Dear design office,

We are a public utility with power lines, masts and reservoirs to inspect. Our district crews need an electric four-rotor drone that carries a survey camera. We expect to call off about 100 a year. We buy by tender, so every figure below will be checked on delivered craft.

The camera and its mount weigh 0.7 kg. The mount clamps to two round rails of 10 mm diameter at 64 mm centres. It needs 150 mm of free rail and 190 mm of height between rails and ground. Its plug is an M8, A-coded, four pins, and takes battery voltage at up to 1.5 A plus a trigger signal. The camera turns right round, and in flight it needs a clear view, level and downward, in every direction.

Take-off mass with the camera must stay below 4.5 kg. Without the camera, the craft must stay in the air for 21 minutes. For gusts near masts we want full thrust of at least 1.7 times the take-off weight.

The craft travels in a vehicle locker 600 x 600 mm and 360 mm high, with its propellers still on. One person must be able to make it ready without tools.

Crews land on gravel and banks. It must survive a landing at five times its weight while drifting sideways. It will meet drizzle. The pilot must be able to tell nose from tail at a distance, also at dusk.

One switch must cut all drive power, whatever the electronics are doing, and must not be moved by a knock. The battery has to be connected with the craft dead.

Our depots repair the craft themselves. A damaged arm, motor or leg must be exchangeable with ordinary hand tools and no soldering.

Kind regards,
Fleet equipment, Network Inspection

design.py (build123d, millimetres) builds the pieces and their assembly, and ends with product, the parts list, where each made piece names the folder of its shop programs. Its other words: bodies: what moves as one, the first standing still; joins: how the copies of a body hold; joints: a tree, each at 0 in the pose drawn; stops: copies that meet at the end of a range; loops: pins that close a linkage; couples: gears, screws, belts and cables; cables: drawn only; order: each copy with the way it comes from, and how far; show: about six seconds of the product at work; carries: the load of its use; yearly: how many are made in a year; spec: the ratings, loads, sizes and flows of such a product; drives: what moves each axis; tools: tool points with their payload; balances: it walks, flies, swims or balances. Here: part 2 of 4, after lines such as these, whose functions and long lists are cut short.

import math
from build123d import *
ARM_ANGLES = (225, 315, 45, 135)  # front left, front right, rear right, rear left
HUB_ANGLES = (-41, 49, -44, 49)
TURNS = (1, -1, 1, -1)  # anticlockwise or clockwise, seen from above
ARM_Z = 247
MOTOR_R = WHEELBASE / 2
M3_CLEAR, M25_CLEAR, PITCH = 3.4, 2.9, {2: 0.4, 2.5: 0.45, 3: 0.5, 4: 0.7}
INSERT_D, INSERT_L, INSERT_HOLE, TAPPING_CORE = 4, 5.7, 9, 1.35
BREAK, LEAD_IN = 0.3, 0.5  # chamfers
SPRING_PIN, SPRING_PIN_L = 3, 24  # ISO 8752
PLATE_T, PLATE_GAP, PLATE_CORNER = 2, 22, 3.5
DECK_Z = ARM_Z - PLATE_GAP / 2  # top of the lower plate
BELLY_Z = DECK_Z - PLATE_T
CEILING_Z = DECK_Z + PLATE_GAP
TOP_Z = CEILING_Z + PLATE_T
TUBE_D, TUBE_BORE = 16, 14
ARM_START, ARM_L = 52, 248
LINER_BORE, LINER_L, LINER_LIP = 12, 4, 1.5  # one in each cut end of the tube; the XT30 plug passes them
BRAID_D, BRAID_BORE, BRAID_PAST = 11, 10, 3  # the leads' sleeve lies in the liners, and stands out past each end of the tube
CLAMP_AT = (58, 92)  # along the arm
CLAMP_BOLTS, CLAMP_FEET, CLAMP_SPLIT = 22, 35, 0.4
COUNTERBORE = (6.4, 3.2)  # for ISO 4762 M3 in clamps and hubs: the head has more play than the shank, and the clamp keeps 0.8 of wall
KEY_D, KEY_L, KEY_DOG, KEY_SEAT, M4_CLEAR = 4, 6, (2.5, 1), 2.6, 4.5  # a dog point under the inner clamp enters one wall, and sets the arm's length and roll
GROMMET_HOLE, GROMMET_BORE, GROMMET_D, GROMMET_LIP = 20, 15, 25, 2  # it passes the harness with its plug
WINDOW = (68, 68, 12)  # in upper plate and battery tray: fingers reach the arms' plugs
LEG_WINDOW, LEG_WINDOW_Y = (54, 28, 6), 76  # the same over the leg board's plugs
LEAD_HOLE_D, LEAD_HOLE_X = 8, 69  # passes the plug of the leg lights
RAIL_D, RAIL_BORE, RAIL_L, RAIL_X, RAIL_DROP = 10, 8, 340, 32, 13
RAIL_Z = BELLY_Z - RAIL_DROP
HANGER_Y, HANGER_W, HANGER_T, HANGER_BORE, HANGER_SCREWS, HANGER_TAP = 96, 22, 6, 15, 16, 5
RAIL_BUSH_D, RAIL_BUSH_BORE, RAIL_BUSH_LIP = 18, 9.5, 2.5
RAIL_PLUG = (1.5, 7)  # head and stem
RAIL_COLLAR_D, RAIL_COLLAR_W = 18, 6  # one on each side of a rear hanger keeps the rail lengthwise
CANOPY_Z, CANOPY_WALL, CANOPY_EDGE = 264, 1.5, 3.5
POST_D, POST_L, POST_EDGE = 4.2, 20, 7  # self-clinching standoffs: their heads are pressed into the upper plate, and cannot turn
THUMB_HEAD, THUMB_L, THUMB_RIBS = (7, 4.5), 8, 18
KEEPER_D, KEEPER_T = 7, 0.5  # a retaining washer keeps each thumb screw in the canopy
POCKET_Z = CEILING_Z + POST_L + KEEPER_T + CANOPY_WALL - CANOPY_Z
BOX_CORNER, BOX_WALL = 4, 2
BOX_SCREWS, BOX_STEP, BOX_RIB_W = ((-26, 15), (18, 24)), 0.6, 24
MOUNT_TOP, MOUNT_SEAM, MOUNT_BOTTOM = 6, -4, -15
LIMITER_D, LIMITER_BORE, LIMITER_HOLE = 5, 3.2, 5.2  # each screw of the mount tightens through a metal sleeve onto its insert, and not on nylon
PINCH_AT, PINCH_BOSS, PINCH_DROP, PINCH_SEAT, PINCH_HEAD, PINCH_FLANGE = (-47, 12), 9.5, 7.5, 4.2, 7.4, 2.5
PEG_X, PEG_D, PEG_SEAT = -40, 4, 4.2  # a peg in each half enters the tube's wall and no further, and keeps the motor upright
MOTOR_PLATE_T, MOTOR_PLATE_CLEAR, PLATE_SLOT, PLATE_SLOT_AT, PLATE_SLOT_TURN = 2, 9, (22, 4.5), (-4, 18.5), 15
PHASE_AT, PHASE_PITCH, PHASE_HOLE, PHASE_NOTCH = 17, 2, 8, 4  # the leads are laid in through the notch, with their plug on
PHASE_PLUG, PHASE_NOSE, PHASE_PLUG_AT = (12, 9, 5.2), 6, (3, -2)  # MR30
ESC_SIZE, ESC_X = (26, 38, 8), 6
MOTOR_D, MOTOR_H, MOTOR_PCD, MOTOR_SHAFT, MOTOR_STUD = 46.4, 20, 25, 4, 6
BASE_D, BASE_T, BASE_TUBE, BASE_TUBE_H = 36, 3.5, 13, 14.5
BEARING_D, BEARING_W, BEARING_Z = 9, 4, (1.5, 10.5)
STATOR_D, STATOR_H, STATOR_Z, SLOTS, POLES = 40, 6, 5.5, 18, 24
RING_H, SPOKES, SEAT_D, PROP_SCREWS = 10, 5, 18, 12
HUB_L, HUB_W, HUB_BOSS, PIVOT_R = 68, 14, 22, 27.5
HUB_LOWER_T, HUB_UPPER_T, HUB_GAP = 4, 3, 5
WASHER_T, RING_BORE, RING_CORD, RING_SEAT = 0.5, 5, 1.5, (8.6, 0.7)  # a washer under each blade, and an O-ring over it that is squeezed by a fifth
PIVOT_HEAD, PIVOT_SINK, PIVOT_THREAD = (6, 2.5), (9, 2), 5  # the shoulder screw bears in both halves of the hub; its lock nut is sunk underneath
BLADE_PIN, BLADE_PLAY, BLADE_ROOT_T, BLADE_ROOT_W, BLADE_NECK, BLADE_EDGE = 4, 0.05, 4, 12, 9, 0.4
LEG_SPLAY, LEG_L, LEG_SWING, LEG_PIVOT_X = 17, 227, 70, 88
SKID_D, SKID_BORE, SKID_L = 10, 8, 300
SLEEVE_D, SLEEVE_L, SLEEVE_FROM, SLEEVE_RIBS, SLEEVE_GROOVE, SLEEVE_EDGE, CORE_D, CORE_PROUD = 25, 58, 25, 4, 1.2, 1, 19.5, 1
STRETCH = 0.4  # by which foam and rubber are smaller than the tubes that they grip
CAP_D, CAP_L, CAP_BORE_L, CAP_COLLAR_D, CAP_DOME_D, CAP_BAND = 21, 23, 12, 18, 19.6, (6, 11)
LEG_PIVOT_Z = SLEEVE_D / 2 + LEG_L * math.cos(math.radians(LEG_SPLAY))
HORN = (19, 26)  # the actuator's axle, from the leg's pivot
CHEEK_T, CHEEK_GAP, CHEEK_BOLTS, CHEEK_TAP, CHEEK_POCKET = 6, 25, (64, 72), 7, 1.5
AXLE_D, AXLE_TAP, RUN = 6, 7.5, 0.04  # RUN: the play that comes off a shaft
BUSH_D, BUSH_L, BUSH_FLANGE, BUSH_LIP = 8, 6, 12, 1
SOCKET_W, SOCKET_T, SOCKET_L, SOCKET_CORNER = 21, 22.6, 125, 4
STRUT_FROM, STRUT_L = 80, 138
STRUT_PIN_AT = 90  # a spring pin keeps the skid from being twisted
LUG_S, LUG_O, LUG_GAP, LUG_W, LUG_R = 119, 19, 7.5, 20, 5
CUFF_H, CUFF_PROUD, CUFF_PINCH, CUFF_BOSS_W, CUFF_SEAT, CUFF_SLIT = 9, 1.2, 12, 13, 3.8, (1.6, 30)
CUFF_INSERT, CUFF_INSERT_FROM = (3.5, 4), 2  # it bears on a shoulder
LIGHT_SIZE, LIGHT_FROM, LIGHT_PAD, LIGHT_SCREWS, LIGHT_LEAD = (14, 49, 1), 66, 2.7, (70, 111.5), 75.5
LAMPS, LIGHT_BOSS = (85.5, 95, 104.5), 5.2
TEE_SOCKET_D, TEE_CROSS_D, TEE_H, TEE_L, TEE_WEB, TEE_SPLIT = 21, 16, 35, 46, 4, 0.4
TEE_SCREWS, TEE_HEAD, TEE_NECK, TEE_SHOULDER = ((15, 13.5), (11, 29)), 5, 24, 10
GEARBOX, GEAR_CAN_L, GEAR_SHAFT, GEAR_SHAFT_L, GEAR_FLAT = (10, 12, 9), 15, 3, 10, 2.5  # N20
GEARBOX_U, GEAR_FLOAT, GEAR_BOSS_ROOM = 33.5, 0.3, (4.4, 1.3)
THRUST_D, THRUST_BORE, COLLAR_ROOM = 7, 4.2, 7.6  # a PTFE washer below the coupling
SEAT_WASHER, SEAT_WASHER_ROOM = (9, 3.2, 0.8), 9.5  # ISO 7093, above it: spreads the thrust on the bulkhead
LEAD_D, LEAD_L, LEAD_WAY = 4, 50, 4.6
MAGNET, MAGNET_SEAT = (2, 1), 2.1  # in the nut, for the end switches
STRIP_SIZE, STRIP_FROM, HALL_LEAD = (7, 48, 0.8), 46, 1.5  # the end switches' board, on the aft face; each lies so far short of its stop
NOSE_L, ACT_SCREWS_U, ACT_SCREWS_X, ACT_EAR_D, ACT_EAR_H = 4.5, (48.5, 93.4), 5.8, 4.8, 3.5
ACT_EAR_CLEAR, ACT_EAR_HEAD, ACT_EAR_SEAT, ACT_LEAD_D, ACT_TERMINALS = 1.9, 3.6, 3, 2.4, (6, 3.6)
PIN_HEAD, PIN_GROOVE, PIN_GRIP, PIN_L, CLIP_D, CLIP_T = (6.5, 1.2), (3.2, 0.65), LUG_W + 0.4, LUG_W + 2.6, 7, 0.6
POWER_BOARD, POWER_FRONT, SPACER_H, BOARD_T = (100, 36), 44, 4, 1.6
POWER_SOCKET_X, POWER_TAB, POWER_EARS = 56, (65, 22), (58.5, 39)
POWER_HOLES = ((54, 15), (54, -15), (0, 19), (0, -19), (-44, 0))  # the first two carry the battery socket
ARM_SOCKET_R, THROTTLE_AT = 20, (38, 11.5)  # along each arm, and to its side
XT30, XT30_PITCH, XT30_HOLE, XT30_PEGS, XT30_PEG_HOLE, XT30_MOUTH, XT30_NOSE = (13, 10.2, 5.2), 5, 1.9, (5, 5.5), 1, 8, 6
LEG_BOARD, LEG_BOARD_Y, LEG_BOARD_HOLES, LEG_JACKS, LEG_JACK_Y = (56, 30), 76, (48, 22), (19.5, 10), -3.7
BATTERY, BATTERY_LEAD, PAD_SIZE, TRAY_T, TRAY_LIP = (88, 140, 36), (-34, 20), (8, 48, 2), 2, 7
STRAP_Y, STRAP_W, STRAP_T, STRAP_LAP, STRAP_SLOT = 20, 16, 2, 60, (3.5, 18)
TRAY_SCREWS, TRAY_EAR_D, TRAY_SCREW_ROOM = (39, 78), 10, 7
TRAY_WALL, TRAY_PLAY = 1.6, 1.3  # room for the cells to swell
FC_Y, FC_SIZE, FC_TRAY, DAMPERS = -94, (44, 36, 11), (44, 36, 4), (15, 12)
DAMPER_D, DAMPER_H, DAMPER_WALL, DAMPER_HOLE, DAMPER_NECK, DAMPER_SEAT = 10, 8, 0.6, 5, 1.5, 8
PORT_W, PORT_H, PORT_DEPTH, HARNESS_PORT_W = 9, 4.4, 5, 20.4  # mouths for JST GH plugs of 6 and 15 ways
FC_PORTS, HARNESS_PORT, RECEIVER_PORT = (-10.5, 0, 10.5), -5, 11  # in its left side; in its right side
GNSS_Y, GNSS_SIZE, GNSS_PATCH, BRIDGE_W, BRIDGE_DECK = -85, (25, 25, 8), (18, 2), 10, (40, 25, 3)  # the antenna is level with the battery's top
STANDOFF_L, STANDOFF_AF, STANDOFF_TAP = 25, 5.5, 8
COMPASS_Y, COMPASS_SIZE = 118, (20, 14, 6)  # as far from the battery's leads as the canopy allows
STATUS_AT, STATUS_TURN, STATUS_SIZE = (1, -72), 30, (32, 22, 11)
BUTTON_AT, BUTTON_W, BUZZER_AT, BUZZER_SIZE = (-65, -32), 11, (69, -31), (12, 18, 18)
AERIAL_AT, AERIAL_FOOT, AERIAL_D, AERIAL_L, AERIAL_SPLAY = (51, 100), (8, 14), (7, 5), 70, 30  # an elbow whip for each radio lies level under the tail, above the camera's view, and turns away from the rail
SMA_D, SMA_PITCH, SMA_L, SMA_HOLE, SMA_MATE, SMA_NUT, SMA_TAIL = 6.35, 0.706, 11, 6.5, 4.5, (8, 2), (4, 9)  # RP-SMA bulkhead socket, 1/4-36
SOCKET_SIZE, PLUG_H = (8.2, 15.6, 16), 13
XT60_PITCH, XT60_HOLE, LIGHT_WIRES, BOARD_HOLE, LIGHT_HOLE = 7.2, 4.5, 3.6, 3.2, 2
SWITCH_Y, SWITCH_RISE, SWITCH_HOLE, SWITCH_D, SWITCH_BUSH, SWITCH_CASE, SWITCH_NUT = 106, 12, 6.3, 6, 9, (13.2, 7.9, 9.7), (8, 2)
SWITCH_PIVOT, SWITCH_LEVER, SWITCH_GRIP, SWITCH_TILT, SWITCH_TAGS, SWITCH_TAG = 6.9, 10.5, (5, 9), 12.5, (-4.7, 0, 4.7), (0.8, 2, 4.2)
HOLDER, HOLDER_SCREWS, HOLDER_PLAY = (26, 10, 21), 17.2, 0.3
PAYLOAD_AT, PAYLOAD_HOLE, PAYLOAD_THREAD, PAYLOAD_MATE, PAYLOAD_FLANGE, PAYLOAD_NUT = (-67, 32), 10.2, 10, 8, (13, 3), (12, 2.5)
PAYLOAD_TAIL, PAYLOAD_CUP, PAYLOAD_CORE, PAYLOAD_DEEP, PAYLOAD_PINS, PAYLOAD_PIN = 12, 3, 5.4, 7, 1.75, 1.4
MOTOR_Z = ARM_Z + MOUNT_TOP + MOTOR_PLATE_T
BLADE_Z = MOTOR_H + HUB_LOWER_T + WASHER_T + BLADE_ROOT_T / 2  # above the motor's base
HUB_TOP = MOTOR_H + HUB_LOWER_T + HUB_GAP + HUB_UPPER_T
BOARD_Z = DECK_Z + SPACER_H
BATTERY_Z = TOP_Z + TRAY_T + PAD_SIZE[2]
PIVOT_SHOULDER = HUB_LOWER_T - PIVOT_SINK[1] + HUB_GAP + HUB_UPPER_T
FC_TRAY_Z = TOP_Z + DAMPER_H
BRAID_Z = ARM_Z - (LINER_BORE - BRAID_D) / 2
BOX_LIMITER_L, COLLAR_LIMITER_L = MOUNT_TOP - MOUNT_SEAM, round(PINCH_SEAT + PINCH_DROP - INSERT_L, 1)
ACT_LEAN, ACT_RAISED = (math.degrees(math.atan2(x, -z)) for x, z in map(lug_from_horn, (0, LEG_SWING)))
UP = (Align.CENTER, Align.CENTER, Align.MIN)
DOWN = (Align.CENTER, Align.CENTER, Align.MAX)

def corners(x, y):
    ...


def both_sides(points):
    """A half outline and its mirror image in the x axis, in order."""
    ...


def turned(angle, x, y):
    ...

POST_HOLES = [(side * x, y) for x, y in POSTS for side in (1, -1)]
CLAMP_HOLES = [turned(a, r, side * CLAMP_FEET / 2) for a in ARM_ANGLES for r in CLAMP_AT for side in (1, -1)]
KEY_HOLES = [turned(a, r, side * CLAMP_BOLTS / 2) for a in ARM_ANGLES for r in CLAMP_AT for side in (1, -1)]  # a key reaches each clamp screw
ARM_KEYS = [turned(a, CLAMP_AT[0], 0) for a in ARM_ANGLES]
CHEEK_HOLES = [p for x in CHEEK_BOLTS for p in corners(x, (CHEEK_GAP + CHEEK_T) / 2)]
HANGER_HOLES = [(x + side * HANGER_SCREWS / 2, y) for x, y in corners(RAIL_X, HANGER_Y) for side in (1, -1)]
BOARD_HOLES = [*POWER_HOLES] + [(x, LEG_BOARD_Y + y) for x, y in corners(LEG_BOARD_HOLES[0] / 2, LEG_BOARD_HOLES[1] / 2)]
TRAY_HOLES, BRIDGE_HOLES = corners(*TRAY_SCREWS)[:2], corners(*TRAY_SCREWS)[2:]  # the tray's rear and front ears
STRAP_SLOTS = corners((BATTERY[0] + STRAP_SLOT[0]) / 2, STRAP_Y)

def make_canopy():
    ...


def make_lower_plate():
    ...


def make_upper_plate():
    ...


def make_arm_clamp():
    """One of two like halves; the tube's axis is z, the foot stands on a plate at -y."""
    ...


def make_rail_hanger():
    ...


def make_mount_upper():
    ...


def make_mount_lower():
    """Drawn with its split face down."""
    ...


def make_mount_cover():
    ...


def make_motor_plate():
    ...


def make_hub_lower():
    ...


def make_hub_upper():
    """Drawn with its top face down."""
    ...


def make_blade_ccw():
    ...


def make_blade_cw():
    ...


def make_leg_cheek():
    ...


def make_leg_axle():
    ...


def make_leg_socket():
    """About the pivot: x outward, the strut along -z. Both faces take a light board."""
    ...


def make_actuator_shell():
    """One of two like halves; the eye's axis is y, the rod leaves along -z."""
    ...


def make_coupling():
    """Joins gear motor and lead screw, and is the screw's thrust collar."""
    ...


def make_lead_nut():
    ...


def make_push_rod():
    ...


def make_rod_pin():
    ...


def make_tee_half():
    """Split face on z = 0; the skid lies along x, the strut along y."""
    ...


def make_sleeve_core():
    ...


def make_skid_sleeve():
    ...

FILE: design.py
def make_skid_cap():
    """Mouth on z = 0: a collar, a band and a dome."""
    r, collar, dome, bore = CAP_D / 2, CAP_COLLAR_D / 2, CAP_DOME_D / 2, (SKID_D - STRETCH) / 2
    with BuildPart() as cap:
        with BuildSketch(Plane.XZ):
            with BuildLine():
                Polyline((0, CAP_L), (0, CAP_BORE_L), (bore, CAP_BORE_L), (bore, LEAD_IN), (bore + LEAD_IN, 0), (collar - 1, 0), (collar, 1),
                         (collar, CAP_BAND[0] - 1), (r, CAP_BAND[0]), (r, CAP_BAND[1]), (dome, CAP_BAND[1] + r - dome), (dome, CAP_L - dome))
                RadiusArc((dome, CAP_L - dome), (0, CAP_L), -dome)
            make_face()
        revolve(axis=Axis.Z)
    return cap.part


# ======== Carriers and boards
def make_battery_tray():
    w, l = (size + 2 * TRAY_PLAY for size in BATTERY[:2])
    with BuildPart() as tray:
        with BuildSketch():
            RectangleRounded(w + 2 * TRAY_WALL, l + 2 * TRAY_WALL, TRAY_WALL)
        extrude(amount=TRAY_T + TRAY_LIP)
        with BuildSketch():  # ears, so that no screw lies under the cells
            with GridLocations(2 * TRAY_SCREWS[0], 0, 2, 1):
                SlotCenterToCenter(2 * TRAY_SCREWS[1], TRAY_EAR_D, rotation=90)
        extrude(amount=TRAY_T)
        with Locations((0, 0, TRAY_T)):
            Box(w, l, TRAY_LIP, align=UP, mode=Mode.SUBTRACT)
        with BuildSketch():
            RectangleRounded(*WINDOW)
            with Locations((0, LEG_WINDOW_Y)):
                RectangleRounded(*LEG_WINDOW)
            with Locations(*STRAP_SLOTS):
                Rectangle(*STRAP_SLOT)
            with Locations(*(p for p in CLAMP_HOLES + KEY_HOLES if abs(p[0]) < w / 2 and abs(p[1]) < l / 2)):
                Circle(TRAY_SCREW_ROOM / 2)
            with Locations(*TRAY_HOLES, *BRIDGE_HOLES):
                Circle(M3_CLEAR / 2)
        extrude(amount=TRAY_T + TRAY_LIP, mode=Mode.SUBTRACT)
    return tray.part


def make_controller_tray():
    """Thick, for its mass on the dampers, whose barbs are sunk under the controller."""
    with BuildPart() as tray:
        with BuildSketch():
            RectangleRounded(*FC_TRAY[:2], 3)
        extrude(amount=FC_TRAY[2])
        with Locations(*((x, y, FC_TRAY[2]) for x, y in corners(*DAMPERS))):
            CounterBoreHole(DAMPER_HOLE / 2, DAMPER_SEAT / 2, FC_TRAY[2] - DAMPER_NECK)
    return tray.part


def make_switch_holder():
    """Stands on the lower plate; its pocket keeps the switch from turning."""
    w, l, h = HOLDER
    with BuildPart() as holder:
        with BuildSketch():
            RectangleRounded(w, l, 2)
        extrude(amount=h)
        with BuildSketch(Plane.XZ.offset(PLATE_T - l / 2)):
            with Locations((0, SWITCH_RISE)):
                Rectangle(SWITCH_CASE[1] + 2 * HOLDER_PLAY, SWITCH_CASE[0] + 2 * HOLDER_PLAY)
        extrude(amount=l, mode=Mode.SUBTRACT)
        with Locations(Plane((0, l / 2, SWITCH_RISE), z_dir=(0, 1, 0))):
            Hole(SWITCH_HOLE / 2)
        with GridLocations(HOLDER_SCREWS, 0, 2, 1):
            Cylinder(INSERT_D / 2, INSERT_HOLE, align=UP, mode=Mode.SUBTRACT)
    return holder.part


def make_gnss_bracket():
    """A bridge over the flight controller, and the antenna's ground plane."""
    with BuildPart() as bracket:
        with BuildSketch():
            with Locations((0, -TRAY_SCREWS[1] - GNSS_Y)):
                SlotCenterToCenter(2 * TRAY_SCREWS[0], BRIDGE_W)
                with GridLocations(2 * TRAY_SCREWS[0], 0, 2, 1):
                    Circle(M3_CLEAR / 2, mode=Mode.SUBTRACT)
            RectangleRounded(*BRIDGE_DECK)
        extrude(amount=PLATE_T)
    return bracket.part


def power_board_outline():
    """An octagon with a tab for the battery socket; its front is cut back for the harness's plug."""
    a, b, (tab, tab_w), (ear, ears_w) = POWER_BOARD[0] / 2, POWER_BOARD[1] / 2, POWER_TAB, POWER_EARS
    right, front = [(tab, tab_w / 2), (ear, tab_w / 2), (ear, ears_w / 2), (a + b - ears_w / 2, ears_w / 2)], a + b - POWER_FRONT
    return [*right, (b, a), (-b, a), (-a, b), (-a, -b), (-front, -POWER_FRONT), (front, -POWER_FRONT), *((x, -y) for x, y in reversed(right))]


def make_power_board():
    with BuildPart() as board:
        with BuildSketch():
            Polygon(*power_board_outline(), align=None)
            with Locations(*((POWER_SOCKET_X + side * XT60_PITCH / 2, 0) for side in (1, -1))):
                Circle(XT60_HOLE / 2, mode=Mode.SUBTRACT)
            for (along, across), d in (((0, XT30_PITCH / 2), XT30_HOLE), (XT30_PEGS, XT30_PEG_HOLE)):
                with Locations(*(turned(a, ARM_SOCKET_R + along, side * across) for a in ARM_ANGLES for side in (1, -1))):
                    Circle(d / 2, mode=Mode.SUBTRACT)
            with Locations(*POWER_HOLES):
                Circle(BOARD_HOLE / 2, mode=Mode.SUBTRACT)
        extrude(amount=BOARD_T)
    return board.part


def make_leg_board():
    with BuildPart() as board:
        with BuildSketch():
            Rectangle(*LEG_BOARD)
            with GridLocations(*LEG_BOARD_HOLES, 2, 2):
                Circle(BOARD_HOLE / 2, mode=Mode.SUBTRACT)
        extrude(amount=BOARD_T)
    return board.part


def make_light_board():
    """y is the leg's axis, measured from its pivot."""
    with BuildPart() as board:
        with BuildSketch():
            with Locations((0, -LIGHT_FROM)):
                Rectangle(*LIGHT_SIZE[:2], align=(Align.CENTER, Align.MAX))
            with Locations(*((0, -s) for s in LIGHT_SCREWS)):
                Circle(LIGHT_HOLE / 2, mode=Mode.SUBTRACT)
        extrude(amount=LIGHT_SIZE[2])
    return board.part


def make_end_switch_board():
    """y is the actuator's axis, measured from its eye."""
    with BuildPart() as board:
        with Locations((0, -STRIP_FROM)):
            Box(*STRIP_SIZE, align=(Align.CENTER, Align.MAX, Align.MIN))
    return board.part


# ======== Bought: tubes and fasteners
def tube(d, bore, length):
    with BuildPart() as part:
        with BuildSketch():
            Circle(d / 2)
            Circle(bore / 2, mode=Mode.SUBTRACT)
        extrude(amount=length)
    return part.part


def make_arm():
    """Drilled in one jig: through the lower wall for the key screw, and through both for the mount's pegs. The bore stays clear."""
    plain = tube(TUBE_D, TUBE_BORE, ARM_L)
    with BuildPart() as arm:
        add(plain)
        with Locations((0, 0, CLAMP_AT[0] - ARM_START)):
            Cylinder(KEY_SEAT / 2, TUBE_D, rotation=(0, 90, 0), align=UP, mode=Mode.SUBTRACT)
        with Locations((0, 0, MOTOR_R + PEG_X - ARM_START)):
            Cylinder(PEG_SEAT / 2, 2 * TUBE_D, rotation=(0, 90, 0), mode=Mode.SUBTRACT)
    return arm.part


def make_strut():
    plain = tube(TUBE_D, TUBE_BORE, STRUT_L)
    with BuildPart() as strut:
        add(plain)
        with Locations((0, 0, STRUT_FROM + STRUT_L - STRUT_PIN_AT)):
            Cylinder(SPRING_PIN / 2, 2 * TUBE_D, rotation=(90, 0, 0), mode=Mode.SUBTRACT)
    return strut.part


def make_skid():
    return tube(SKID_D, SKID_BORE, SKID_L)


def make_rail():
    return tube(RAIL_D, RAIL_BORE, RAIL_L)


def make_screw(d, length, head_d, head_h, domed=False):
    with BuildPart() as screw:
        Cylinder(head_d / 2, head_h, align=UP)
        fillet(screw.edges().group_by(Axis.Z)[-1], head_h * (0.85 if domed else 0.1))
        Cylinder(d / 2, length, align=DOWN)
        with BuildSketch(Plane.XY.offset(head_h)):
            RegularPolygon(0.4 * d, 6)
        extrude(amount=-0.55 * head_h, mode=Mode.SUBTRACT)
    return screw.part


def make_washer_screw(length):
    """A cap screw with its captive washer."""
    plain = make_screw(3, length, 5.5, 3)
    with BuildPart() as screw:
        Cylinder(3.5, WASHER_T, align=UP)
        with Locations((0, 0, WASHER_T)):
            add(plain)
    return screw.part


def make_thumb_screw():
    d, h = THUMB_HEAD
    with BuildPart() as screw:
        Cylinder(d / 2, h, align=UP)
        fillet(screw.edges().group_by(Axis.Z)[-1], 1)
        with PolarLocations(d / 2, THUMB_RIBS):
            Cylinder(0.3, h, align=UP, mode=Mode.SUBTRACT)
        Cylinder(1.5, THUMB_L, align=DOWN)
    return screw.part


def make_key_screw():
    """ISO 4028; the shoulder of its dog is on z = 0."""
    dog, dog_l = KEY_DOG
    with BuildPart() as screw:
        Cylinder(dog / 2, dog_l, align=UP)
        Cylinder(KEY_D / 2, KEY_L - dog_l, align=DOWN)
        with BuildSketch(Plane.XY.offset(dog_l - KEY_L)):
            RegularPolygon(1, 6, major_radius=False)
        extrude(amount=2.5, mode=Mode.SUBTRACT)
    return screw.part


def make_rail_plug():
    head, stem = RAIL_PLUG
    with BuildPart() as plug:
        Cylinder(RAIL_D / 2, head, align=UP)
        fillet(plug.edges().group_by(Axis.Z)[-1], 1)
        Cylinder(RAIL_BORE / 2, stem, align=DOWN)
        chamfer(plug.edges().group_by(Axis.Z)[0], LEAD_IN)
        Cylinder(RAIL_BORE / 2 - 1.2, stem, align=DOWN, mode=Mode.SUBTRACT)
    return plug.part


def make_friction_ring():
    with BuildPart() as ring:
        Torus((RING_BORE + RING_CORD) / 2, RING_CORD / 2)
    return ring.part


def make_spring_pin(length):
    with BuildPart() as pin:
        Cylinder(SPRING_PIN / 2, length, align=DOWN)
        chamfer(pin.edges().filter_by(GeomType.CIRCLE), 0.6, 0.3)
        Hole(SPRING_PIN / 2 - 0.6)
        Box(SPRING_PIN, 0.36, length, align=(Align.MIN, Align.CENTER, Align.MAX), mode=Mode.SUBTRACT)
    return pin.part


def make_standoff():
    with BuildPart() as standoff:
        with BuildSketch():
            RegularPolygon(STANDOFF_AF / 2, 6, major_radius=False, rotation=30)
        extrude(amount=STANDOFF_L)
        with Locations((0, 0, 0), (0, 0, STANDOFF_L - STANDOFF_TAP)):
            Cylinder(1.5, STANDOFF_TAP, align=UP, mode=Mode.SUBTRACT)  # M3
    return standoff.part


def make_rail_collar():
    """A slit collar with its pinch screw."""
    with BuildPart() as collar:
        Cylinder(RAIL_COLLAR_D / 2, RAIL_COLLAR_W)
        chamfer(collar.edges().filter_by(GeomType.CIRCLE), BREAK)
        Hole(RAIL_D / 2)
        Box(1, RAIL_COLLAR_D, RAIL_COLLAR_W, align=(Align.CENTER, Align.MAX, Align.CENTER), mode=Mode.SUBTRACT)
        with Locations(Plane((2, -(RAIL_D + RAIL_COLLAR_D) / 4, 0), z_dir=(1, 0, 0))):
            Cylinder(2.1, RAIL_COLLAR_D, align=UP, mode=Mode.SUBTRACT)
            Cylinder(1.9, 2, align=UP)
            Cylinder(1, 6, align=DOWN)
    return collar.part


def make_arm_liner():
    with BuildPart() as liner:
        Cylinder(TUBE_BORE / 2, LINER_L, align=UP)
        chamfer(liner.edges().group_by(Axis.Z)[-1], LEAD_IN)
        Cylinder(TUBE_D / 2 - BREAK, LINER_LIP, align=DOWN)
        Hole(LINER_BORE / 2)
        fillet(liner.edges().group_by(Axis.Z)[0].sort_by(SortBy.RADIUS)[0], 1)
    return liner.part


def make_shoulder_screw():
    with BuildPart() as screw:
        Cylinder(PIVOT_HEAD[0] / 2, PIVOT_HEAD[1], align=UP)
        fillet(screw.edges().group_by(Axis.Z)[-1], 0.5)
        Cylinder(BLADE_PIN / 2 - 0.01, PIVOT_SHOULDER, align=DOWN)
        chamfer(screw.edges().group_by(Axis.Z)[0], 0.15)
        Cylinder(1.5, PIVOT_SHOULDER + PIVOT_THREAD, align=DOWN)
        with BuildSketch(Plane.XY.offset(PIVOT_HEAD[1])):
            RegularPolygon(1.2, 6)
        extrude(amount=-1.6, mode=Mode.SUBTRACT)
    return screw.part


def make_lock_nut():
    with BuildPart() as nut:
        with BuildSketch():
            RegularPolygon(2.75, 6, major_radius=False)
        extrude(amount=2.4)
        Cylinder(2.6, 4, align=UP)
        Hole(1.5)
    return nut.part


def make_plug_in(d, bore, length):
    """An insert or a threaded rod, from z = 0 down."""
    with BuildPart() as part:
        Cylinder(d / 2, length, align=DOWN)
        if bore:
            Hole(bore / 2)
    return part.part


def make_magnet():
    with BuildPart() as magnet:
        Cylinder(MAGNET[0] / 2, MAGNET[1], align=UP)
    return magnet.part


def make_clip(groove, outside, thick):
    with BuildPart() as clip:
        with BuildSketch():
            Circle(outside / 2)
            Circle(groove / 2, mode=Mode.SUBTRACT)
            Rectangle(outside, 0.85 * groove, align=(Align.MIN, Align.CENTER), mode=Mode.SUBTRACT)
        extrude(amount=thick)
    return clip.part


def make_pivot_bush():
    with BuildPart() as bush:
        Cylinder(BUSH_FLANGE / 2, BUSH_LIP, align=UP)
        Cylinder(BUSH_D / 2, BUSH_L - BUSH_LIP, align=DOWN)
        chamfer(bush.edges().group_by(Axis.Z)[0], 0.5)
        Hole(AXLE_D / 2 + 0.02)
    return bush.part


def make_grommet(hole, bore, outside, lip, panel, slit=0):
    with BuildPart() as grommet:
        with Locations((0, 0, (panel + lip) / 2), (0, 0, -(panel + lip) / 2)):
            Cylinder(outside / 2, lip)
        fillet(grommet.edges().filter_by(GeomType.CIRCLE), 0.4 * lip)
        Cylinder(hole / 2, panel)
        Hole(bore / 2)
        if slit:
            Box(slit, outside, panel + 2 * lip, align=(Align.CENTER, Align.MIN, Align.CENTER), mode=Mode.SUBTRACT)
    return grommet.part


def make_damper():
    """A hollow ball, with a barbed neck for each plate."""
    with BuildPart() as damper:
        with Locations((0, 0, DAMPER_H / 2)):
            Sphere(DAMPER_D / 2)
            Box(DAMPER_D + 1, DAMPER_D + 1, DAMPER_H, mode=Mode.INTERSECT)
        with Locations((0, 0, -PLATE_T)):
            Cylinder(DAMPER_HOLE / 2, PLATE_T + DAMPER_H + DAMPER_NECK, align=UP)
            Cone(2.5, 3.5, 1.5, align=DOWN)
        with Locations((0, 0, DAMPER_H + DAMPER_NECK)):
            Cone(3.5, 2.5, 1.5, align=UP)
        with Locations((0, 0, DAMPER_H / 2)):
            Sphere(DAMPER_D / 2 - DAMPER_WALL, mode=Mode.SUBTRACT)
        Hole(1.5)
    return damper.part


# ======== Bought: the outrunner, on its mounting face
def make_motor_base():
    with BuildPart() as base:
        with BuildSketch():
            Circle(BASE_D / 2)
            with PolarLocations(BASE_D / 2, 4):
                Circle(6.5, mode=Mode.SUBTRACT)
        extrude(amount=BASE_T)
        Cylinder(BASE_TUBE / 2, BASE_TUBE_H, align=UP)
        Hole(BEARING_D / 2 - 0.6)
        Cylinder(BEARING_D / 2, BEARING_Z[0] + BEARING_W, align=UP, mode=Mode.SUBTRACT)
        with Locations((0, 0, BEARING_Z[1])):
            Cylinder(BEARING_D / 2, BEARING_W, align=UP, mode=Mode.SUBTRACT)
        with PolarLocations(MOTOR_PCD / 2, 4, 45):
            Hole(1.5)
    return base.part


def make_motor_stator():
    with BuildPart() as stator:
        with BuildSketch(Plane.XY.offset(STATOR_Z)):
            Circle(STATOR_D / 2)
            Circle(STATOR_D / 2 - 1, mode=Mode.SUBTRACT)
            with PolarLocations(STATOR_D / 2, SLOTS, 180 / SLOTS):
                Rectangle(4, 1.6, mode=Mode.SUBTRACT)
            with PolarLocations(15, SLOTS):
                Rectangle(8.6, 1.8)
            Circle(11.5)
            Circle(BASE_TUBE / 2, mode=Mode.SUBTRACT)
        extrude(amount=STATOR_H)
    return stator.part


def make_motor_winding():
    with BuildPart() as coil:
        with BuildSketch(Plane.YZ.offset(12.3)):
            with Locations((0, STATOR_Z + STATOR_H / 2)):
                RectangleRounded(4.1, STATOR_H + 3.4, 1.9)
                Rectangle(1.8, STATOR_H, mode=Mode.SUBTRACT)
        extrude(amount=6.4)
    with BuildPart() as winding:
        with PolarLocations(0, SLOTS):
            add(coil.part)
        with BuildSketch(Plane.XY.offset(STATOR_Z - 1.2)):  # the links from coil to coil
            Circle(13.2)
            Circle(12, mode=Mode.SUBTRACT)
        extrude(amount=1)
    return winding.part


def make_motor_magnets():
    """The steel flux ring with its magnets."""
    with BuildPart() as ring:
        with BuildSketch(Plane.XY.offset(BASE_T + 0.3)):
            Circle(MOTOR_D / 2)
            Circle(MOTOR_D / 2 - 1.3, mode=Mode.SUBTRACT)
        extrude(amount=RING_H - 1.5)
        with Locations((0, 0, STATOR_Z + STATOR_H / 2)):
            with PolarLocations(STATOR_D / 2 + 1.3, POLES):
                Box(2, 4, STATOR_H + 1)
    return ring.part


def make_motor_bell():
    rim, r = BASE_T + RING_H - 1.2, MOTOR_D / 2
    with BuildPart() as bell:
        with BuildSketch(Plane.XZ):
            Polygon((MOTOR_SHAFT / 2, BASE_TUBE_H + 0.1), (2.8, BASE_TUBE_H + 0.1), (2.8, BASE_TUBE_H + 0.8), (SEAT_D / 2, BASE_TUBE_H + 0.8), (r - 2, rim + 1.2), (r - 2, rim + 0.3),
                    (r - 1.3, rim), (r, rim), (r, rim + 1.4), (r - 0.8, rim + 2.2), (SEAT_D / 2, MOTOR_H - 2.5), (SEAT_D / 2, MOTOR_H), (MOTOR_SHAFT / 2, MOTOR_H), align=None)
        revolve(axis=Axis.Z)
        with BuildSketch():
            Circle(r - 2.2)
            Circle(SEAT_D / 2 + 0.6, mode=Mode.SUBTRACT)
            with PolarLocations(r / 2, SPOKES, 10):
                Rectangle(r, 3, mode=Mode.SUBTRACT)
        extrude(amount=MOTOR_H, mode=Mode.SUBTRACT)
        with GridLocations(0, PROP_SCREWS, 1, 2):
            Hole(1.5)
    return bell.part


def make_motor_shaft():
    with BuildPart() as shaft:
        Cylinder(MOTOR_SHAFT / 2, MOTOR_H + MOTOR_STUD, align=UP)
        chamfer(shaft.edges().group_by(Axis.Z)[-1], 0.4)
        with Locations((0, 0, BEARING_Z[0] - 0.1)):
            Cylinder(2.8, 0.6, align=DOWN)  # retaining clip
    return shaft.part


def make_motor_bearing():
    return tube(BEARING_D, MOTOR_SHAFT + 0.04, BEARING_W)


# ======== Bought: the gear motor, on its front face, shaft toward -z
def make_gear_motor():
    w, t, gears = GEARBOX
    with BuildPart() as motor:
        Box(w, t, 1.5, align=UP)
        Cylinder(2, 0.8, align=DOWN)
        with Locations((w / 2 - 1.1, t / 2 - 1.1), (1.1 - w / 2, 1.1 - t / 2)):
            Cylinder(1, gears, align=UP)
        with Locations((0, 0, gears)):
            Box(w, t, 1, align=DOWN)
        with Locations((1.8, -1.8, gears)):
            Cylinder(2.9, 4, align=DOWN)
        Cylinder(GEAR_SHAFT / 2 + 0.03, 4, mode=Mode.SUBTRACT)
        with BuildSketch(Plane.XY.offset(gears)):
            Circle(t / 2)
            Rectangle(w, t + 1, mode=Mode.INTERSECT)
        extrude(amount=GEAR_CAN_L)
        with Locations((0, 0, gears + GEAR_CAN_L)):
            Cylinder(2.5, 1, align=UP)
            with GridLocations(0, 8, 1, 2):
                Box(1.8, 0.4, 3, align=UP)
    return motor.part


def make_gear_shaft():
    with BuildPart() as shaft:
        with Locations((0, 0, 4.5)):
            Cylinder(GEAR_SHAFT / 2, GEAR_SHAFT_L + 4.5, align=DOWN)
            Cylinder(3.3, 2.8, align=DOWN)  # last gear
        with Locations((GEAR_FLAT - GEAR_SHAFT / 2, 0, -1)):
            Box(GEAR_SHAFT, GEAR_SHAFT, GEAR_SHAFT_L, align=(Align.MIN, Align.CENTER, Align.MAX), mode=Mode.SUBTRACT)
    return shaft.part


# ======== Bought: electric units, each standing on z = 0
def make_module(size, sockets=(), high=PORT_H):
    """A cased unit. sockets: (x, y, width along x, width along y) of the mouths in its sides."""
    with BuildPart() as unit:
        with BuildSketch():
            RectangleRounded(*size[:2], 2)
        extrude(amount=size[2])
        chamfer(unit.edges().group_by(Axis.Z)[-1], 0.8)
        for x, y, wx, wy in sockets:
            with Locations((x, y, size[2] / 2)):
                Box(wx, wy, high, mode=Mode.SUBTRACT)
    return unit.part


def make_flight_controller():
    x, deep = FC_SIZE[0] / 2, 2 * PORT_DEPTH
    return make_module(FC_SIZE, [*((-x, y, deep, PORT_W) for y in FC_PORTS), (x, HARNESS_PORT, deep, HARNESS_PORT_W), (x, RECEIVER_PORT, deep, PORT_W)])


def make_speed_controller():
    (l, w, h), (across, along, high) = ESC_SIZE, PHASE_PLUG
    with BuildPart() as esc:
        Box(l, w, h - 3, align=UP)
        with Locations((0, 0, h - 3)):
            Box(l - 12, w - 2, 1, align=UP)  # heat spreader and fins
            with GridLocations(0, 4, 1, 9):
                Box(l - 12, 1.2, 3, align=UP)
            with Locations((2 - l / 2, 0)):
                Box(4, 11, 3, align=UP)  # supply and signal terminals
        with Locations((PHASE_PLUG_AT[0] - ESC_X, PHASE_PLUG_AT[1], h + high / 2)):
            Box(across, along, high, align=(Align.CENTER, Align.MAX, Align.CENTER))  # MR30 socket
            Box(across - 1.6, 2 * PHASE_NOSE, high - 1.6, mode=Mode.SUBTRACT)
    return esc.part


def make_phase_plug():
    across, along, high = PHASE_PLUG
    with BuildPart() as plug:
        Box(across - 1.56, PHASE_NOSE, high - 1.56, align=(Align.CENTER, Align.MAX, Align.CENTER))
        chamfer(plug.edges().filter_by(Axis.Y).group_by(Axis.X)[0], 0.9)  # MR30: keyed by two cut corners
        Box(across, along, high, align=(Align.CENTER, Align.MIN, Align.CENTER))
    return plug.part


def xt30_section(wall):
    """Across an XT30, so far inside its skin: keyed by two cut corners on the minus side."""
    with BuildSketch(Plane.YZ) as section:
        with Locations((0, XT30[2] / 2)):
            Rectangle(XT30[1] - 2 * wall, XT30[2] - 2 * wall)
        chamfer(section.vertices().group_by(Axis.X)[-1], 1)
    return section.sketch


def make_arm_socket():
    """Its mouth is on x = 0."""
    body, nose = xt30_section(0), xt30_section(0.78)
    with BuildPart() as socket:
        extrude(body, XT30_MOUTH + 2, dir=(-1, 0, 0))
        extrude(nose, XT30_NOSE, dir=(1, 0, 0))
    return socket.part


def make_arm_plug():
    body, hollow = xt30_section(0), xt30_section(0.8)
    with BuildPart() as plug:
        extrude(body, XT30[0], dir=(1, 0, 0))
        extrude(hollow, XT30_NOSE, dir=(1, 0, 0), mode=Mode.SUBTRACT)
    return plug.part


def make_gnss():
    (w, l, h), (patch, patch_t) = GNSS_SIZE, GNSS_PATCH
    unit = make_module((w, l, h - patch_t), [(-w / 2, 0, 2 * PORT_DEPTH, PORT_W)])
    with BuildPart() as gnss:
        add(unit)
        with Locations((0, 0, h)):
            Box(patch, patch, patch_t, align=DOWN)  # patch antenna
    return gnss.part

def make_radio(size, stub=None):
    """Its port is in front, and the lead to its aerial leaves behind."""
    unit = make_module(size, [(0, -size[1] / 2, PORT_W, 2 * PORT_DEPTH)])
    with BuildPart() as radio:
        add(unit)
        with Locations(Plane((0, size[1] / 2, size[2] / 2), z_dir=(0, 1, 0))):
            Cylinder(1.6, 4, align=UP)  # MMCX
        if stub:
            with Locations((0, size[1] / 4)):
                Cylinder(stub[0] / 2, stub[1], align=UP)
    return radio.part


def make_aerial_socket():
    """Its flange seats on the plate, on z = 0."""
    with BuildPart() as socket:
        with BuildSketch():
            RegularPolygon(SMA_NUT[0] / 2, 6, major_radius=False)
        extrude(amount=SMA_NUT[1])
        Cylinder(SMA_TAIL[0] / 2, SMA_TAIL[1], align=UP)
        Cylinder(SMA_D / 2, SMA_L, align=DOWN)
    return socket.part


def make_aerial():
    """A rubber elbow whip: its foot hangs from its mouth on z = 0, and the whip lies level along y."""
    (foot, foot_l), (root, tip) = AERIAL_FOOT, AERIAL_D
    with BuildPart() as aerial:
        with Locations(Plane((0, 0, foot / 2 - foot_l), z_dir=(0, 1, 0))):
            Cone(root / 2, tip / 2, AERIAL_L, align=UP)
        fillet(aerial.edges().group_by(Axis.Y)[-1], 2)
        Cylinder(foot / 2, foot_l, align=DOWN)
        Cylinder(SMA_D / 2, SMA_MATE, align=DOWN, mode=Mode.SUBTRACT)
    return aerial.part


def make_compass():
    return make_module(COMPASS_SIZE, [(0, -COMPASS_SIZE[1] / 2, PORT_W, 2 * PORT_DEPTH)])


def make_status_module():
    w, l, h = STATUS_SIZE
    return make_module(STATUS_SIZE, [(-3, -l / 2, 11, 3), (8.5, -l / 2, 8, 6), (-w / 2, 0, 3, 8)], 3.5)


def make_status_lens():
    with BuildPart() as lens:
        Box(11, 2, 3.5)
    return lens.part


def make_arming_button():
    """It is pressed from the side, between the plates."""
    with BuildPart() as button:
        Box(BUTTON_W, BUTTON_W, BUTTON_W, align=UP)
        with BuildSketch(Plane.YZ):
            with Locations((0, BUTTON_W / 2)):
                Circle(4.5)
        extrude(amount=-BUTTON_W / 2 - 5)
        fillet(button.edges().group_by(Axis.X)[0], 2)
    return button.part


def make_lamp():
    with BuildPart() as lamp:
        Box(5, 5, 1.2, align=UP)
        with Locations((0, 0, 1.2)):
            Sphere(2.4, arc_size1=0, align=UP)
    return lamp.part


def make_battery():
    with BuildPart() as battery:
        Box(*BATTERY, align=UP)
        fillet(battery.edges().filter_by(Axis.Y), 3)
        with Locations((BATTERY[0] / 2, BATTERY_LEAD[0] - 7, BATTERY_LEAD[1])):
            Box(38, 14, 12)  # lead-out with the protection board
    return battery.part


def make_battery_pad():
    with BuildPart() as pad:
        Box(*PAD_SIZE, align=UP)
    return pad.part


def make_strap():
    """Round battery, tray and upper plate; its ends overlap on top."""
    w, h = BATTERY[0], BATTERY_Z + BATTERY[2] - CEILING_Z
    with BuildPart() as strap:
        with BuildSketch(Plane.XZ) as loop:
            Rectangle(w + 2 * STRAP_T, h + 2 * STRAP_T)
            fillet(loop.vertices().group_by(Axis.Y)[-1], 3 + STRAP_T)
            fillet(loop.vertices().group_by(Axis.Y)[0], STRAP_T)
            with Locations((0, h / 2 + STRAP_T)):
                Rectangle(STRAP_LAP, STRAP_T, align=(Align.CENTER, Align.MIN))
        extrude(amount=STRAP_W / 2, both=True)
        with BuildSketch(Plane.XZ) as inside:
            Rectangle(w, h)
            fillet(inside.vertices().group_by(Axis.Y)[-1], 3)
        extrude(amount=STRAP_W, both=True, mode=Mode.SUBTRACT)
    return strap.part


def make_battery_socket():
    w, l, h = SOCKET_SIZE
    with BuildPart() as socket:
        Box(w, l, h, align=UP)
        chamfer(socket.edges().filter_by(Axis.Z).group_by(Axis.Y)[0], 2.2)  # XT60: keyed by two cut corners
        with Locations((0, 1, h)):
            Box(w - 1.6, l - 4, 7, align=DOWN, mode=Mode.SUBTRACT)
    return socket.part


def make_battery_plug():
    w, l, _ = SOCKET_SIZE
    with BuildPart() as plug:
        Box(w, l, PLUG_H, align=UP)
        chamfer(plug.edges().filter_by(Axis.Z).group_by(Axis.Y)[0], 2.2)
        with Locations((0, 1)):
            Box(w - 1.56, l - 4, 7, align=DOWN)
    return plug.part


# ======== Bought: the master switch and the payload's socket, each on the face that seats on the plate
def make_switch_bush():
    with BuildPart() as bush:
        Box(*SWITCH_CASE[:2], 0.6, align=DOWN)  # steel cover over the case
        Cylinder(SWITCH_D / 2, SWITCH_BUSH, align=UP)
        chamfer(bush.edges().group_by(Axis.Z)[-1], 0.4)
        with Locations((0, 0, SWITCH_PIVOT - 0.4 * SWITCH_D)):
            Cylinder(0.36 * SWITCH_D + 0.05, SWITCH_BUSH, align=UP, mode=Mode.SUBTRACT)
    return bush.part


def make_switch_case():
    l, w, h = SWITCH_CASE
    with BuildPart() as case:
        with Locations((0, 0, -h)):
            Box(l - 0.4, w - 0.4, h - 0.6, align=UP)
        chamfer(case.edges().group_by(Axis.Z)[0], 0.5)
    return case.part


def make_switch_lever():
    """It is locked in each position, until its grip is pulled out against a spring."""
    reach, (grip, grip_l) = SWITCH_BUSH - SWITCH_PIVOT + SWITCH_LEVER, SWITCH_GRIP
    with BuildPart() as lever:
        with Locations(Location((0, 0, SWITCH_PIVOT), (0, -SWITCH_TILT, 0))):
            Sphere(0.36 * SWITCH_D)  # turns in the bush
            Cylinder(0.2 * SWITCH_D, reach, align=UP)
            with Locations((0, 0, reach)):
                Cone(grip / 2 - 0.5, grip / 2, grip_l, align=DOWN)
    return lever.part


def make_switch_terminals():
    with BuildPart() as terminals:
        with Locations(*((x, 0, -SWITCH_CASE[2]) for x in SWITCH_TAGS)):
            Box(*SWITCH_TAG, align=DOWN)
            with Locations((0, 0, -0.65 * SWITCH_TAG[2])):
                Cylinder(0.63, 2 * SWITCH_TAG[0], rotation=(0, 90, 0), mode=Mode.SUBTRACT)
    return terminals.part


def make_payload_shell():
    with BuildPart() as shell:
        Cylinder(PAYLOAD_FLANGE[0] / 2, PAYLOAD_FLANGE[1], align=UP)
        chamfer(shell.edges().group_by(Axis.Z)[-1], 0.4)
        Cylinder(PAYLOAD_THREAD / 2, PAYLOAD_TAIL, align=DOWN)
        Hole(PAYLOAD_MATE / 2)
    return shell.part


def make_payload_insert():
    with BuildPart() as insert:
        with Locations((0, 0, -PAYLOAD_TAIL)):
            Cylinder(PAYLOAD_MATE / 2 - 0.03, PAYLOAD_TAIL + PAYLOAD_FLANGE[1] - PAYLOAD_DEEP, align=UP)
            Cylinder(PAYLOAD_CORE / 2, PAYLOAD_TAIL + PAYLOAD_FLANGE[1] - 0.5, align=UP)
        with Locations((0, PAYLOAD_CORE / 2, PAYLOAD_FLANGE[1])):
            Box(0.9, 0.7, PAYLOAD_DEEP, align=DOWN, mode=Mode.SUBTRACT)  # keyway of the A coding
        with PolarLocations(PAYLOAD_PINS, 4, 45):
            Hole(PAYLOAD_PIN / 2 + 0.03)
    return insert.part


def make_payload_contacts():
    with BuildPart() as contacts:
        with PolarLocations(PAYLOAD_PINS, 4, 45):
            with Locations((0, 0, PAYLOAD_FLANGE[1] - 0.8)):
                Cylinder(PAYLOAD_PIN / 2, PAYLOAD_FLANGE[1] + PAYLOAD_TAIL + PAYLOAD_CUP - 0.8, align=DOWN)
                Cylinder(0.52, PAYLOAD_DEEP, align=DOWN, mode=Mode.SUBTRACT)  # for the plug's pins
            with Locations((0, 0, -PAYLOAD_TAIL - PAYLOAD_CUP)):
                Cylinder(0.52, PAYLOAD_CUP - 0.8, align=UP, mode=Mode.SUBTRACT)  # for the solder
    return contacts.part


def make_panel_nut(size, bore):
    """Behind the plate."""
    with BuildPart() as nut:
        with BuildSketch(Plane.XY.offset(-PLATE_T)):
            RegularPolygon(size[0] / 2, 6, major_radius=False)
            Circle(bore / 2, mode=Mode.SUBTRACT)
        extrude(amount=-size[1])
    return nut.part


# ======== Places
OVER = Rot(180, 0, 0)
SIDES = (1, -1)  # right leg, left leg
ARMS = [Rot(0, 0, a) for a in ARM_ANGLES]
CLAMPS = [arm * Pos(r, 0, ARM_Z) * Rot(roll, 90, 0) * Rot(0, 0, 90) for roll in (0, 180) for arm in ARMS for r in CLAMP_AT]
MOUNTS = [arm * Pos(MOTOR_R, 0, ARM_Z) for arm in ARMS]
MOTORS = [arm * Pos(MOTOR_R, 0, MOTOR_Z) for arm in ARMS]
ROTORS = [Pos(motor.position) * Rot(0, 0, a) for motor, a in zip(MOTORS, HUB_ANGLES)]
BLADES = [rotor * Rot(0, 0, a) * Pos(PIVOT_R, 0, BLADE_Z) for rotor in ROTORS for a in (0, 180)]
HIPS = [Rot(0, 0, 90 - 90 * side) * Pos(LEG_PIVOT_X, 0, LEG_PIVOT_Z) for side in SIDES]
HORNS = [hip * Pos(HORN[0], 0, HORN[1]) for hip in HIPS]
LEGS = [hip * Rot(0, -LEG_SPLAY, 0) for hip in HIPS]
ACTUATORS = [horn * Rot(0, -ACT_LEAN, 0) for horn in HORNS]
FACES = (Rot(90, 0, 0), Rot(0, 0, 180) * Rot(90, 0, 0))  # z out of either face of a leg, y up it
LIGHTS = [leg * face * Pos(0, 0, SOCKET_T / 2 + LIGHT_PAD) for leg, face in zip(LEGS, FACES)]
REAR_LIGHTS = [leg * face * Pos(0, 0, SOCKET_T / 2 + LIGHT_PAD) for leg, face in zip(LEGS, FACES[::-1])]
AFTS = [actuator * Rot(0, 0, 90 - 90 * side) for actuator, side in zip(ACTUATORS, SIDES)]  # y toward the tail
SKID_ENDS = [leg * Pos(0, 0, -LEG_L) * face for leg in LEGS for face in FACES]
TEES = [end * Rot(0, 90, 0) for end in SKID_ENDS]
HANGERS = [Pos(x, y, RAIL_Z) * Rot(90, 0, 0) for x, y in corners(RAIL_X, HANGER_Y)]
STATUS = Pos(*STATUS_AT, DECK_Z) * Rot(0, 0, STATUS_TURN)
SWITCH = Plane((0, SWITCH_Y, DECK_Z + SWITCH_RISE), x_dir=(0, 0, -1), z_dir=(0, 1, 0)).location  # up is on
PAYLOAD = Pos(*PAYLOAD_AT, BELLY_Z) * OVER
ARM_SOCKETS = [arm * Pos(ARM_SOCKET_R + XT30_MOUTH, 0, BOARD_Z + BOARD_T) for arm in ARMS]
PHASE_PLUGS = [mount * Pos(*PHASE_PLUG_AT, MOUNT_BOTTOM + BOX_WALL + ESC_SIZE[2] + PHASE_PLUG[2] / 2) for mount in MOUNTS]
PLUG_Z = BOARD_Z + BOARD_T + SOCKET_SIZE[2]
FC_Z = FC_TRAY_Z + FC_TRAY[2]
CUFF = Pos(-CUFF_PINCH, 0, CUFF_H / 2 - SOCKET_L) * FACES[0]
ROD_JOINT = Pos(LUG_O, 0, -LUG_S) * FACES[0] * Pos(0, 0, LUG_W / 2)

if __name__ == "__main__":
    button = {length: make_screw(3, length, 5.7, 1.65, domed=True) for length in (5, 8, 10, 12, 14, 20)}
    cap = {length: make_screw(3, length, 5.5, 3) for length in (12, 16, 20)}
    small_cap = {length: make_screw(2.5, length, 4.5, 2.5) for length in (8, 10)}
    small_button, tapping_screw = make_screw(2.5, 6, 4.7, 1.4, domed=True), make_screw(1.7, 6.5, 3.2, 1.4, domed=True)
    canopy_screw, collar_screw, pivot_screw, nut = make_thumb_screw(), make_washer_screw(12), make_shoulder_screw(), make_lock_nut()
    insert, small_insert = make_plug_in(INSERT_D, 3, INSERT_L), make_plug_in(CUFF_INSERT[0], 2.5, CUFF_INSERT[1])
    key_screw, lead_screw, clip = make_key_screw(), make_plug_in(LEAD_D, 0, LEAD_L), make_clip(PIN_GROOVE[0], CLIP_D, CLIP_T)
    washer, spacer, magnet = tube(9, 4.3, WASHER_T), tube(6, 3.2, SPACER_H), make_magnet()
    collar_washer, thrust_washer, keeper = tube(*SEAT_WASHER), tube(THRUST_D, THRUST_BORE, WASHER_T), tube(KEEPER_D, 3, KEEPER_T)
    box_limiter, collar_limiter = (tube(LIMITER_D, LIMITER_BORE, length) for length in (BOX_LIMITER_L, COLLAR_LIMITER_L))
    braid, aerial, aerial_socket, aerial_nut = tube(BRAID_D, BRAID_BORE, ARM_L + 2 * BRAID_PAST), make_aerial(), make_aerial_socket(), make_panel_nut(SMA_NUT, SMA_D)
    bush, damper, liner, ring, standoff = make_pivot_bush(), make_damper(), make_arm_liner(), make_friction_ring(), make_standoff()
    spring_pin, rail_plug, rail_collar, pad = make_spring_pin(SPRING_PIN_L), make_rail_plug(), make_rail_collar(), make_battery_pad()
    arm_socket, arm_plug, phase_plug, end_switch_board = make_arm_socket(), make_arm_plug(), make_phase_plug(), make_end_switch_board()
    rail_bush = make_grommet(HANGER_BORE, RAIL_BUSH_BORE, RAIL_BUSH_D, RAIL_BUSH_LIP, HANGER_T)
    grommet = make_grommet(GROMMET_HOLE, GROMMET_BORE, GROMMET_D, GROMMET_LIP, PLATE_T)
    lead_grommet = make_grommet(LEAD_HOLE_D, LEAD_HOLE_D - 2, LEAD_HOLE_D + 2.5, 1.5, PLATE_T)
    phase_grommet = make_grommet(PHASE_HOLE, PHASE_HOLE - 1.8, PHASE_HOLE + 2.5, 1.5, MOTOR_PLATE_T, slit=0.2)
    post, clamp, hanger, arm, rail = tube(POST_D, 3, POST_L), make_arm_clamp(), make_rail_hanger(), make_arm(), make_rail()
    upper, lower, cover, motor_plate, esc = make_mount_upper(), make_mount_lower(), make_mount_cover(), make_motor_plate(), make_speed_controller()
    base, stator, winding, bearing = make_motor_base(), make_motor_stator(), make_motor_winding(), make_motor_bearing()
    bell, magnets, shaft = make_motor_bell(), make_motor_magnets(), make_motor_shaft()
    hub_lower, hub_upper, blade_ccw, blade_cw = make_hub_lower(), make_hub_upper(), make_blade_ccw(), make_blade_cw()
    cheek, axle, socket, strut, skid, tee = make_leg_cheek(), make_leg_axle(), make_leg_socket(), make_strut(), make_skid(), make_tee_half()
    core, sleeve, skid_cap, light_board, lamp = make_sleeve_core(), make_skid_sleeve(), make_skid_cap(), make_light_board(), make_lamp()
    shell, gear_motor, gear_shaft, coupling = make_actuator_shell(), make_gear_motor(), make_gear_shaft(), make_coupling()
    lead_nut, push_rod, rod_pin, strap = make_lead_nut(), make_push_rod(), make_rod_pin(), make_strap()

    assembly = Compound(children=[
        Pos(0, 0, BELLY_Z) * make_lower_plate(),  # Lower plate-1
        Pos(0, 0, CEILING_Z) * make_upper_plate(),  # Upper plate-1
        Pos(0, 0, CANOPY_Z) * make_canopy(),  # Canopy-1
        *[Pos(x, y, CEILING_Z) * post for x, y in POST_HOLES],  # Canopy post
        *[Pos(x, y, CEILING_Z + POST_L) * keeper for x, y in POST_HOLES],  # Retaining washer
        *[Pos(x, y, CANOPY_Z + POCKET_Z) * canopy_screw for x, y in POST_HOLES],  # Canopy screw
        *[p * clamp for p in CLAMPS],  # Arm clamp
        *[p * Pos(CLAMP_BOLTS / 2, COUNTERBORE[1] - PLATE_GAP / 2, 0) * Rot(90, 0, 0) * cap[16] for p in CLAMPS],  # Clamp screw
        *[Pos(x, y, ARM_Z - TUBE_D / 2) * key_screw for x, y in ARM_KEYS],  # Arm key screw
        *[Pos(x, y, BELLY_Z) * OVER * button[8] for x, y in CLAMP_HOLES + CHEEK_HOLES],  # Frame screw
        *[Pos(x, y, TOP_Z) * button[8] for x, y in CLAMP_HOLES + CHEEK_HOLES],  # Frame screw
        *[Pos(x, y, BOARD_Z + BOARD_T) * nut for x, y in BOARD_HOLES],  # Lock nut
        *[Pos(x, y, CEILING_Z) * OVER * nut for x, y in TRAY_HOLES],  # Lock nut
        *[p * hanger for p in HANGERS],  # Rail hanger
        *[p * rail_bush for p in HANGERS],  # Rail bush
        *[Pos(x, y, DECK_Z) * small_button for x, y in HANGER_HOLES],  # Hanger screw
        *[Pos(side * RAIL_X, RAIL_L / 2, RAIL_Z) * Rot(90, 0, 0) * rail for side in SIDES],  # Payload rail
        *[Pos(side * RAIL_X, 0, RAIL_Z) * face * Pos(0, 0, RAIL_L / 2) * rail_plug for face in FACES for side in SIDES],  # Rail plug
        *[p * Pos(0, 0, side * ((HANGER_T + RAIL_COLLAR_W) / 2 + RAIL_BUSH_LIP)) * rail_collar for p in HANGERS[:2] for side in SIDES],  # Rail collar

        *[p * Pos(ARM_START, 0, ARM_Z) * Rot(0, 90, 0) * arm for p in ARMS],  # Arm
        *[p * Pos(ARM_START, 0, ARM_Z) * Rot(0, 90, 0) * liner for p in ARMS],  # Arm liner
        *[p * Pos(ARM_START + ARM_L, 0, ARM_Z) * Rot(0, -90, 0) * liner for p in ARMS],  # Arm liner
        *[p * Pos(ARM_START - BRAID_PAST, 0, BRAID_Z) * Rot(0, 90, 0) * braid for p in ARMS],  # Lead sleeve
        *[p * upper for p in MOUNTS],  # Mount upper
        *[p * OVER * lower for p in MOUNTS],  # Mount lower
        *[p * Pos(0, 0, MOUNT_SEAM) * cover for p in MOUNTS],  # Mount cover
        *[p * Pos(0, 0, MOUNT_TOP) * motor_plate for p in MOUNTS],  # Motor plate
        *[p * Pos(PHASE_AT, 0, -MOTOR_PLATE_T / 2) * phase_grommet for p in MOTORS],  # Phase grommet
        *[p * Pos(x, y, MOUNT_SEAM) * insert for p in MOUNTS for x, y in both_sides(BOX_SCREWS)],  # Insert
        *[p * Pos(x, y, INSERT_L - PINCH_DROP) * insert for p in MOUNTS for x, y in both_sides([PINCH_AT])],  # Insert
        *[p * Pos(x, y, MOUNT_SEAM) * box_limiter for p in MOUNTS for x, y in both_sides(BOX_SCREWS)],  # Box sleeve
        *[p * Pos(x, y, INSERT_L - PINCH_DROP) * collar_limiter for p in MOUNTS for x, y in both_sides([PINCH_AT])],  # Collar sleeve
        *[p * Pos(x, y, 0) * cap[20] for p in MOTORS for x, y in both_sides(BOX_SCREWS[:1])],  # Inner box screw
        *[p * Pos(x, y, 0) * button[20] for p in MOTORS for x, y in both_sides(BOX_SCREWS[1:])],  # Outer box screw
        *[p * Pos(x, y, PINCH_SEAT) * collar_screw for p in MOUNTS for x, y in both_sides([PINCH_AT])],  # Collar screw
        *[p * Pos(ESC_X, 0, MOUNT_BOTTOM + BOX_WALL) * esc for p in MOUNTS],  # Speed controller
        *[p * phase_plug for p in PHASE_PLUGS],  # Phase plug
        *[p * Rot(0, 0, a) * Pos(MOTOR_PCD / 2, 0, -MOTOR_PLATE_T) * OVER * button[5] for p in MOTORS for a in (45, 135, 225, 315)],  # Motor screw
        *[p * base for p in MOTORS],  # Motor base
        *[p * stator for p in MOTORS],  # Motor stator
        *[p * winding for p in MOTORS],  # Motor winding
        *[p * Pos(0, 0, z) * bearing for p in MOTORS for z in BEARING_Z],  # Motor bearing
        *[p * shaft for p in ROTORS],  # Motor shaft
        *[p * magnets for p in ROTORS],  # Motor magnet ring
        *[p * bell for p in ROTORS],  # Motor bell

        *[p * Pos(0, 0, MOTOR_H) * hub_lower for p in ROTORS[:2]],  # Front hub lower
        *[p * Pos(0, 0, MOTOR_H) * hub_lower for p in ROTORS[2:]],  # Rear hub lower
        *[p * Pos(0, 0, HUB_TOP) * OVER * hub_upper for p in ROTORS[:2]],  # Front hub upper
        *[p * Pos(0, 0, HUB_TOP) * OVER * hub_upper for p in ROTORS[2:]],  # Rear hub upper
        *[p * Pos(0, side * PROP_SCREWS / 2, HUB_TOP - COUNTERBORE[1]) * cap[12] for p in ROTORS for side in SIDES],  # Hub screw
        *[p * blade_ccw for k, p in enumerate(BLADES) if TURNS[k // 2] > 0],  # Propeller blade CCW
        *[p * blade_cw for k, p in enumerate(BLADES) if TURNS[k // 2] < 0],  # Propeller blade CW
        *[p * Pos(0, 0, -BLADE_ROOT_T / 2 - WASHER_T) * washer for p in BLADES],  # Friction washer
        *[p * Pos(0, 0, (HUB_GAP - WASHER_T + RING_SEAT[1]) / 2) * ring for p in BLADES],  # Friction ring
        *[p * Pos(0, 0, HUB_TOP - BLADE_Z) * pivot_screw for p in BLADES],  # Pivot screw
        *[p * Pos(0, 0, HUB_TOP - PIVOT_SHOULDER - BLADE_Z) * OVER * nut for p in BLADES],  # Pivot nut

        *[p * Pos(0, side * (CHEEK_GAP + CHEEK_T) / 2, 0) * FACES[0] * cheek for p in HIPS for side in (-1, 1)],  # Leg cheek
        *[p * FACES[0] * axle for p in HIPS + HORNS],  # Leg axle
        *[p * face * Pos(0, 0, CHEEK_GAP / 2 + CHEEK_T) * button[12] for p in HIPS + HORNS for face in FACES],  # Axle screw
        *[p * socket for p in LEGS],  # Leg socket
        *[p * face * Pos(0, 0, SOCKET_T / 2) * bush for p in LEGS for face in FACES],  # Pivot bush
        *[p * CUFF * Pos(0, 0, CUFF_SEAT) * small_cap[10] for p in LEGS],  # Cuff screw
        *[p * CUFF * Pos(0, 0, -CUFF_INSERT_FROM) * small_insert for p in LEGS],  # Cuff insert
        *[p * Pos(0, 0, -STRUT_FROM - STRUT_L) * strut for p in LEGS],  # Strut
        *[p * Pos(0, 0, -STRUT_PIN_AT) * face * Pos(0, 0, SPRING_PIN_L - SOCKET_T / 2) * spring_pin for p, face in zip(LEGS, FACES)],  # Strut pin
        *[p * tee for p in TEES],  # Tee half
        *[p * Pos(x, y, TEE_WEB) * small_cap[8] for p in TEES for x, y in TEE_SCREWS],  # Tee screw
        *[p * Pos(0, 0, -SKID_L / 2) * skid for p in SKID_ENDS[::2]],  # Skid
        *[p * Pos(0, 0, SLEEVE_FROM - CORE_PROUD) * core for p in SKID_ENDS],  # Sleeve core
        *[p * Pos(0, 0, SLEEVE_FROM) * sleeve for p in SKID_ENDS],  # Skid sleeve
        *[p * Pos(0, 0, SKID_L / 2 - CAP_BORE_L) * skid_cap for p in SKID_ENDS],  # Skid cap
        *[p * light_board for p in LIGHTS],  # Light board
        *[p * Pos(0, -s, LIGHT_SIZE[2]) * lamp for p in LIGHTS for s in LAMPS],  # Leg LED
        *[p * light_board for p in REAR_LIGHTS],  # Rear light board
        *[p * Pos(0, -s, LIGHT_SIZE[2]) * lamp for p in REAR_LIGHTS for s in LAMPS],  # Rear leg LED
        *[p * Pos(0, -s, LIGHT_SIZE[2]) * tapping_screw for p in LIGHTS + REAR_LIGHTS for s in LIGHT_SCREWS],  # Light screw

        *[p * Rot(0, 0, a) * shell for p in ACTUATORS for a in (0, 180)],  # Actuator shell
        *[p * Rot(0, 0, a) * Pos(ACT_SCREWS_X, ACT_EAR_SEAT, -u) * Rot(-90, 0, 0) * tapping_screw for p in ACTUATORS for a in (0, 180) for u in ACT_SCREWS_U],  # Shell screw
        *[p * Pos(0, 0, -GEARBOX_U) * gear_motor for p in ACTUATORS],  # Gear motor
        *[p * Pos(0, 0, -GEARBOX_U) * gear_shaft for p in ACTUATORS],  # Gear motor shaft
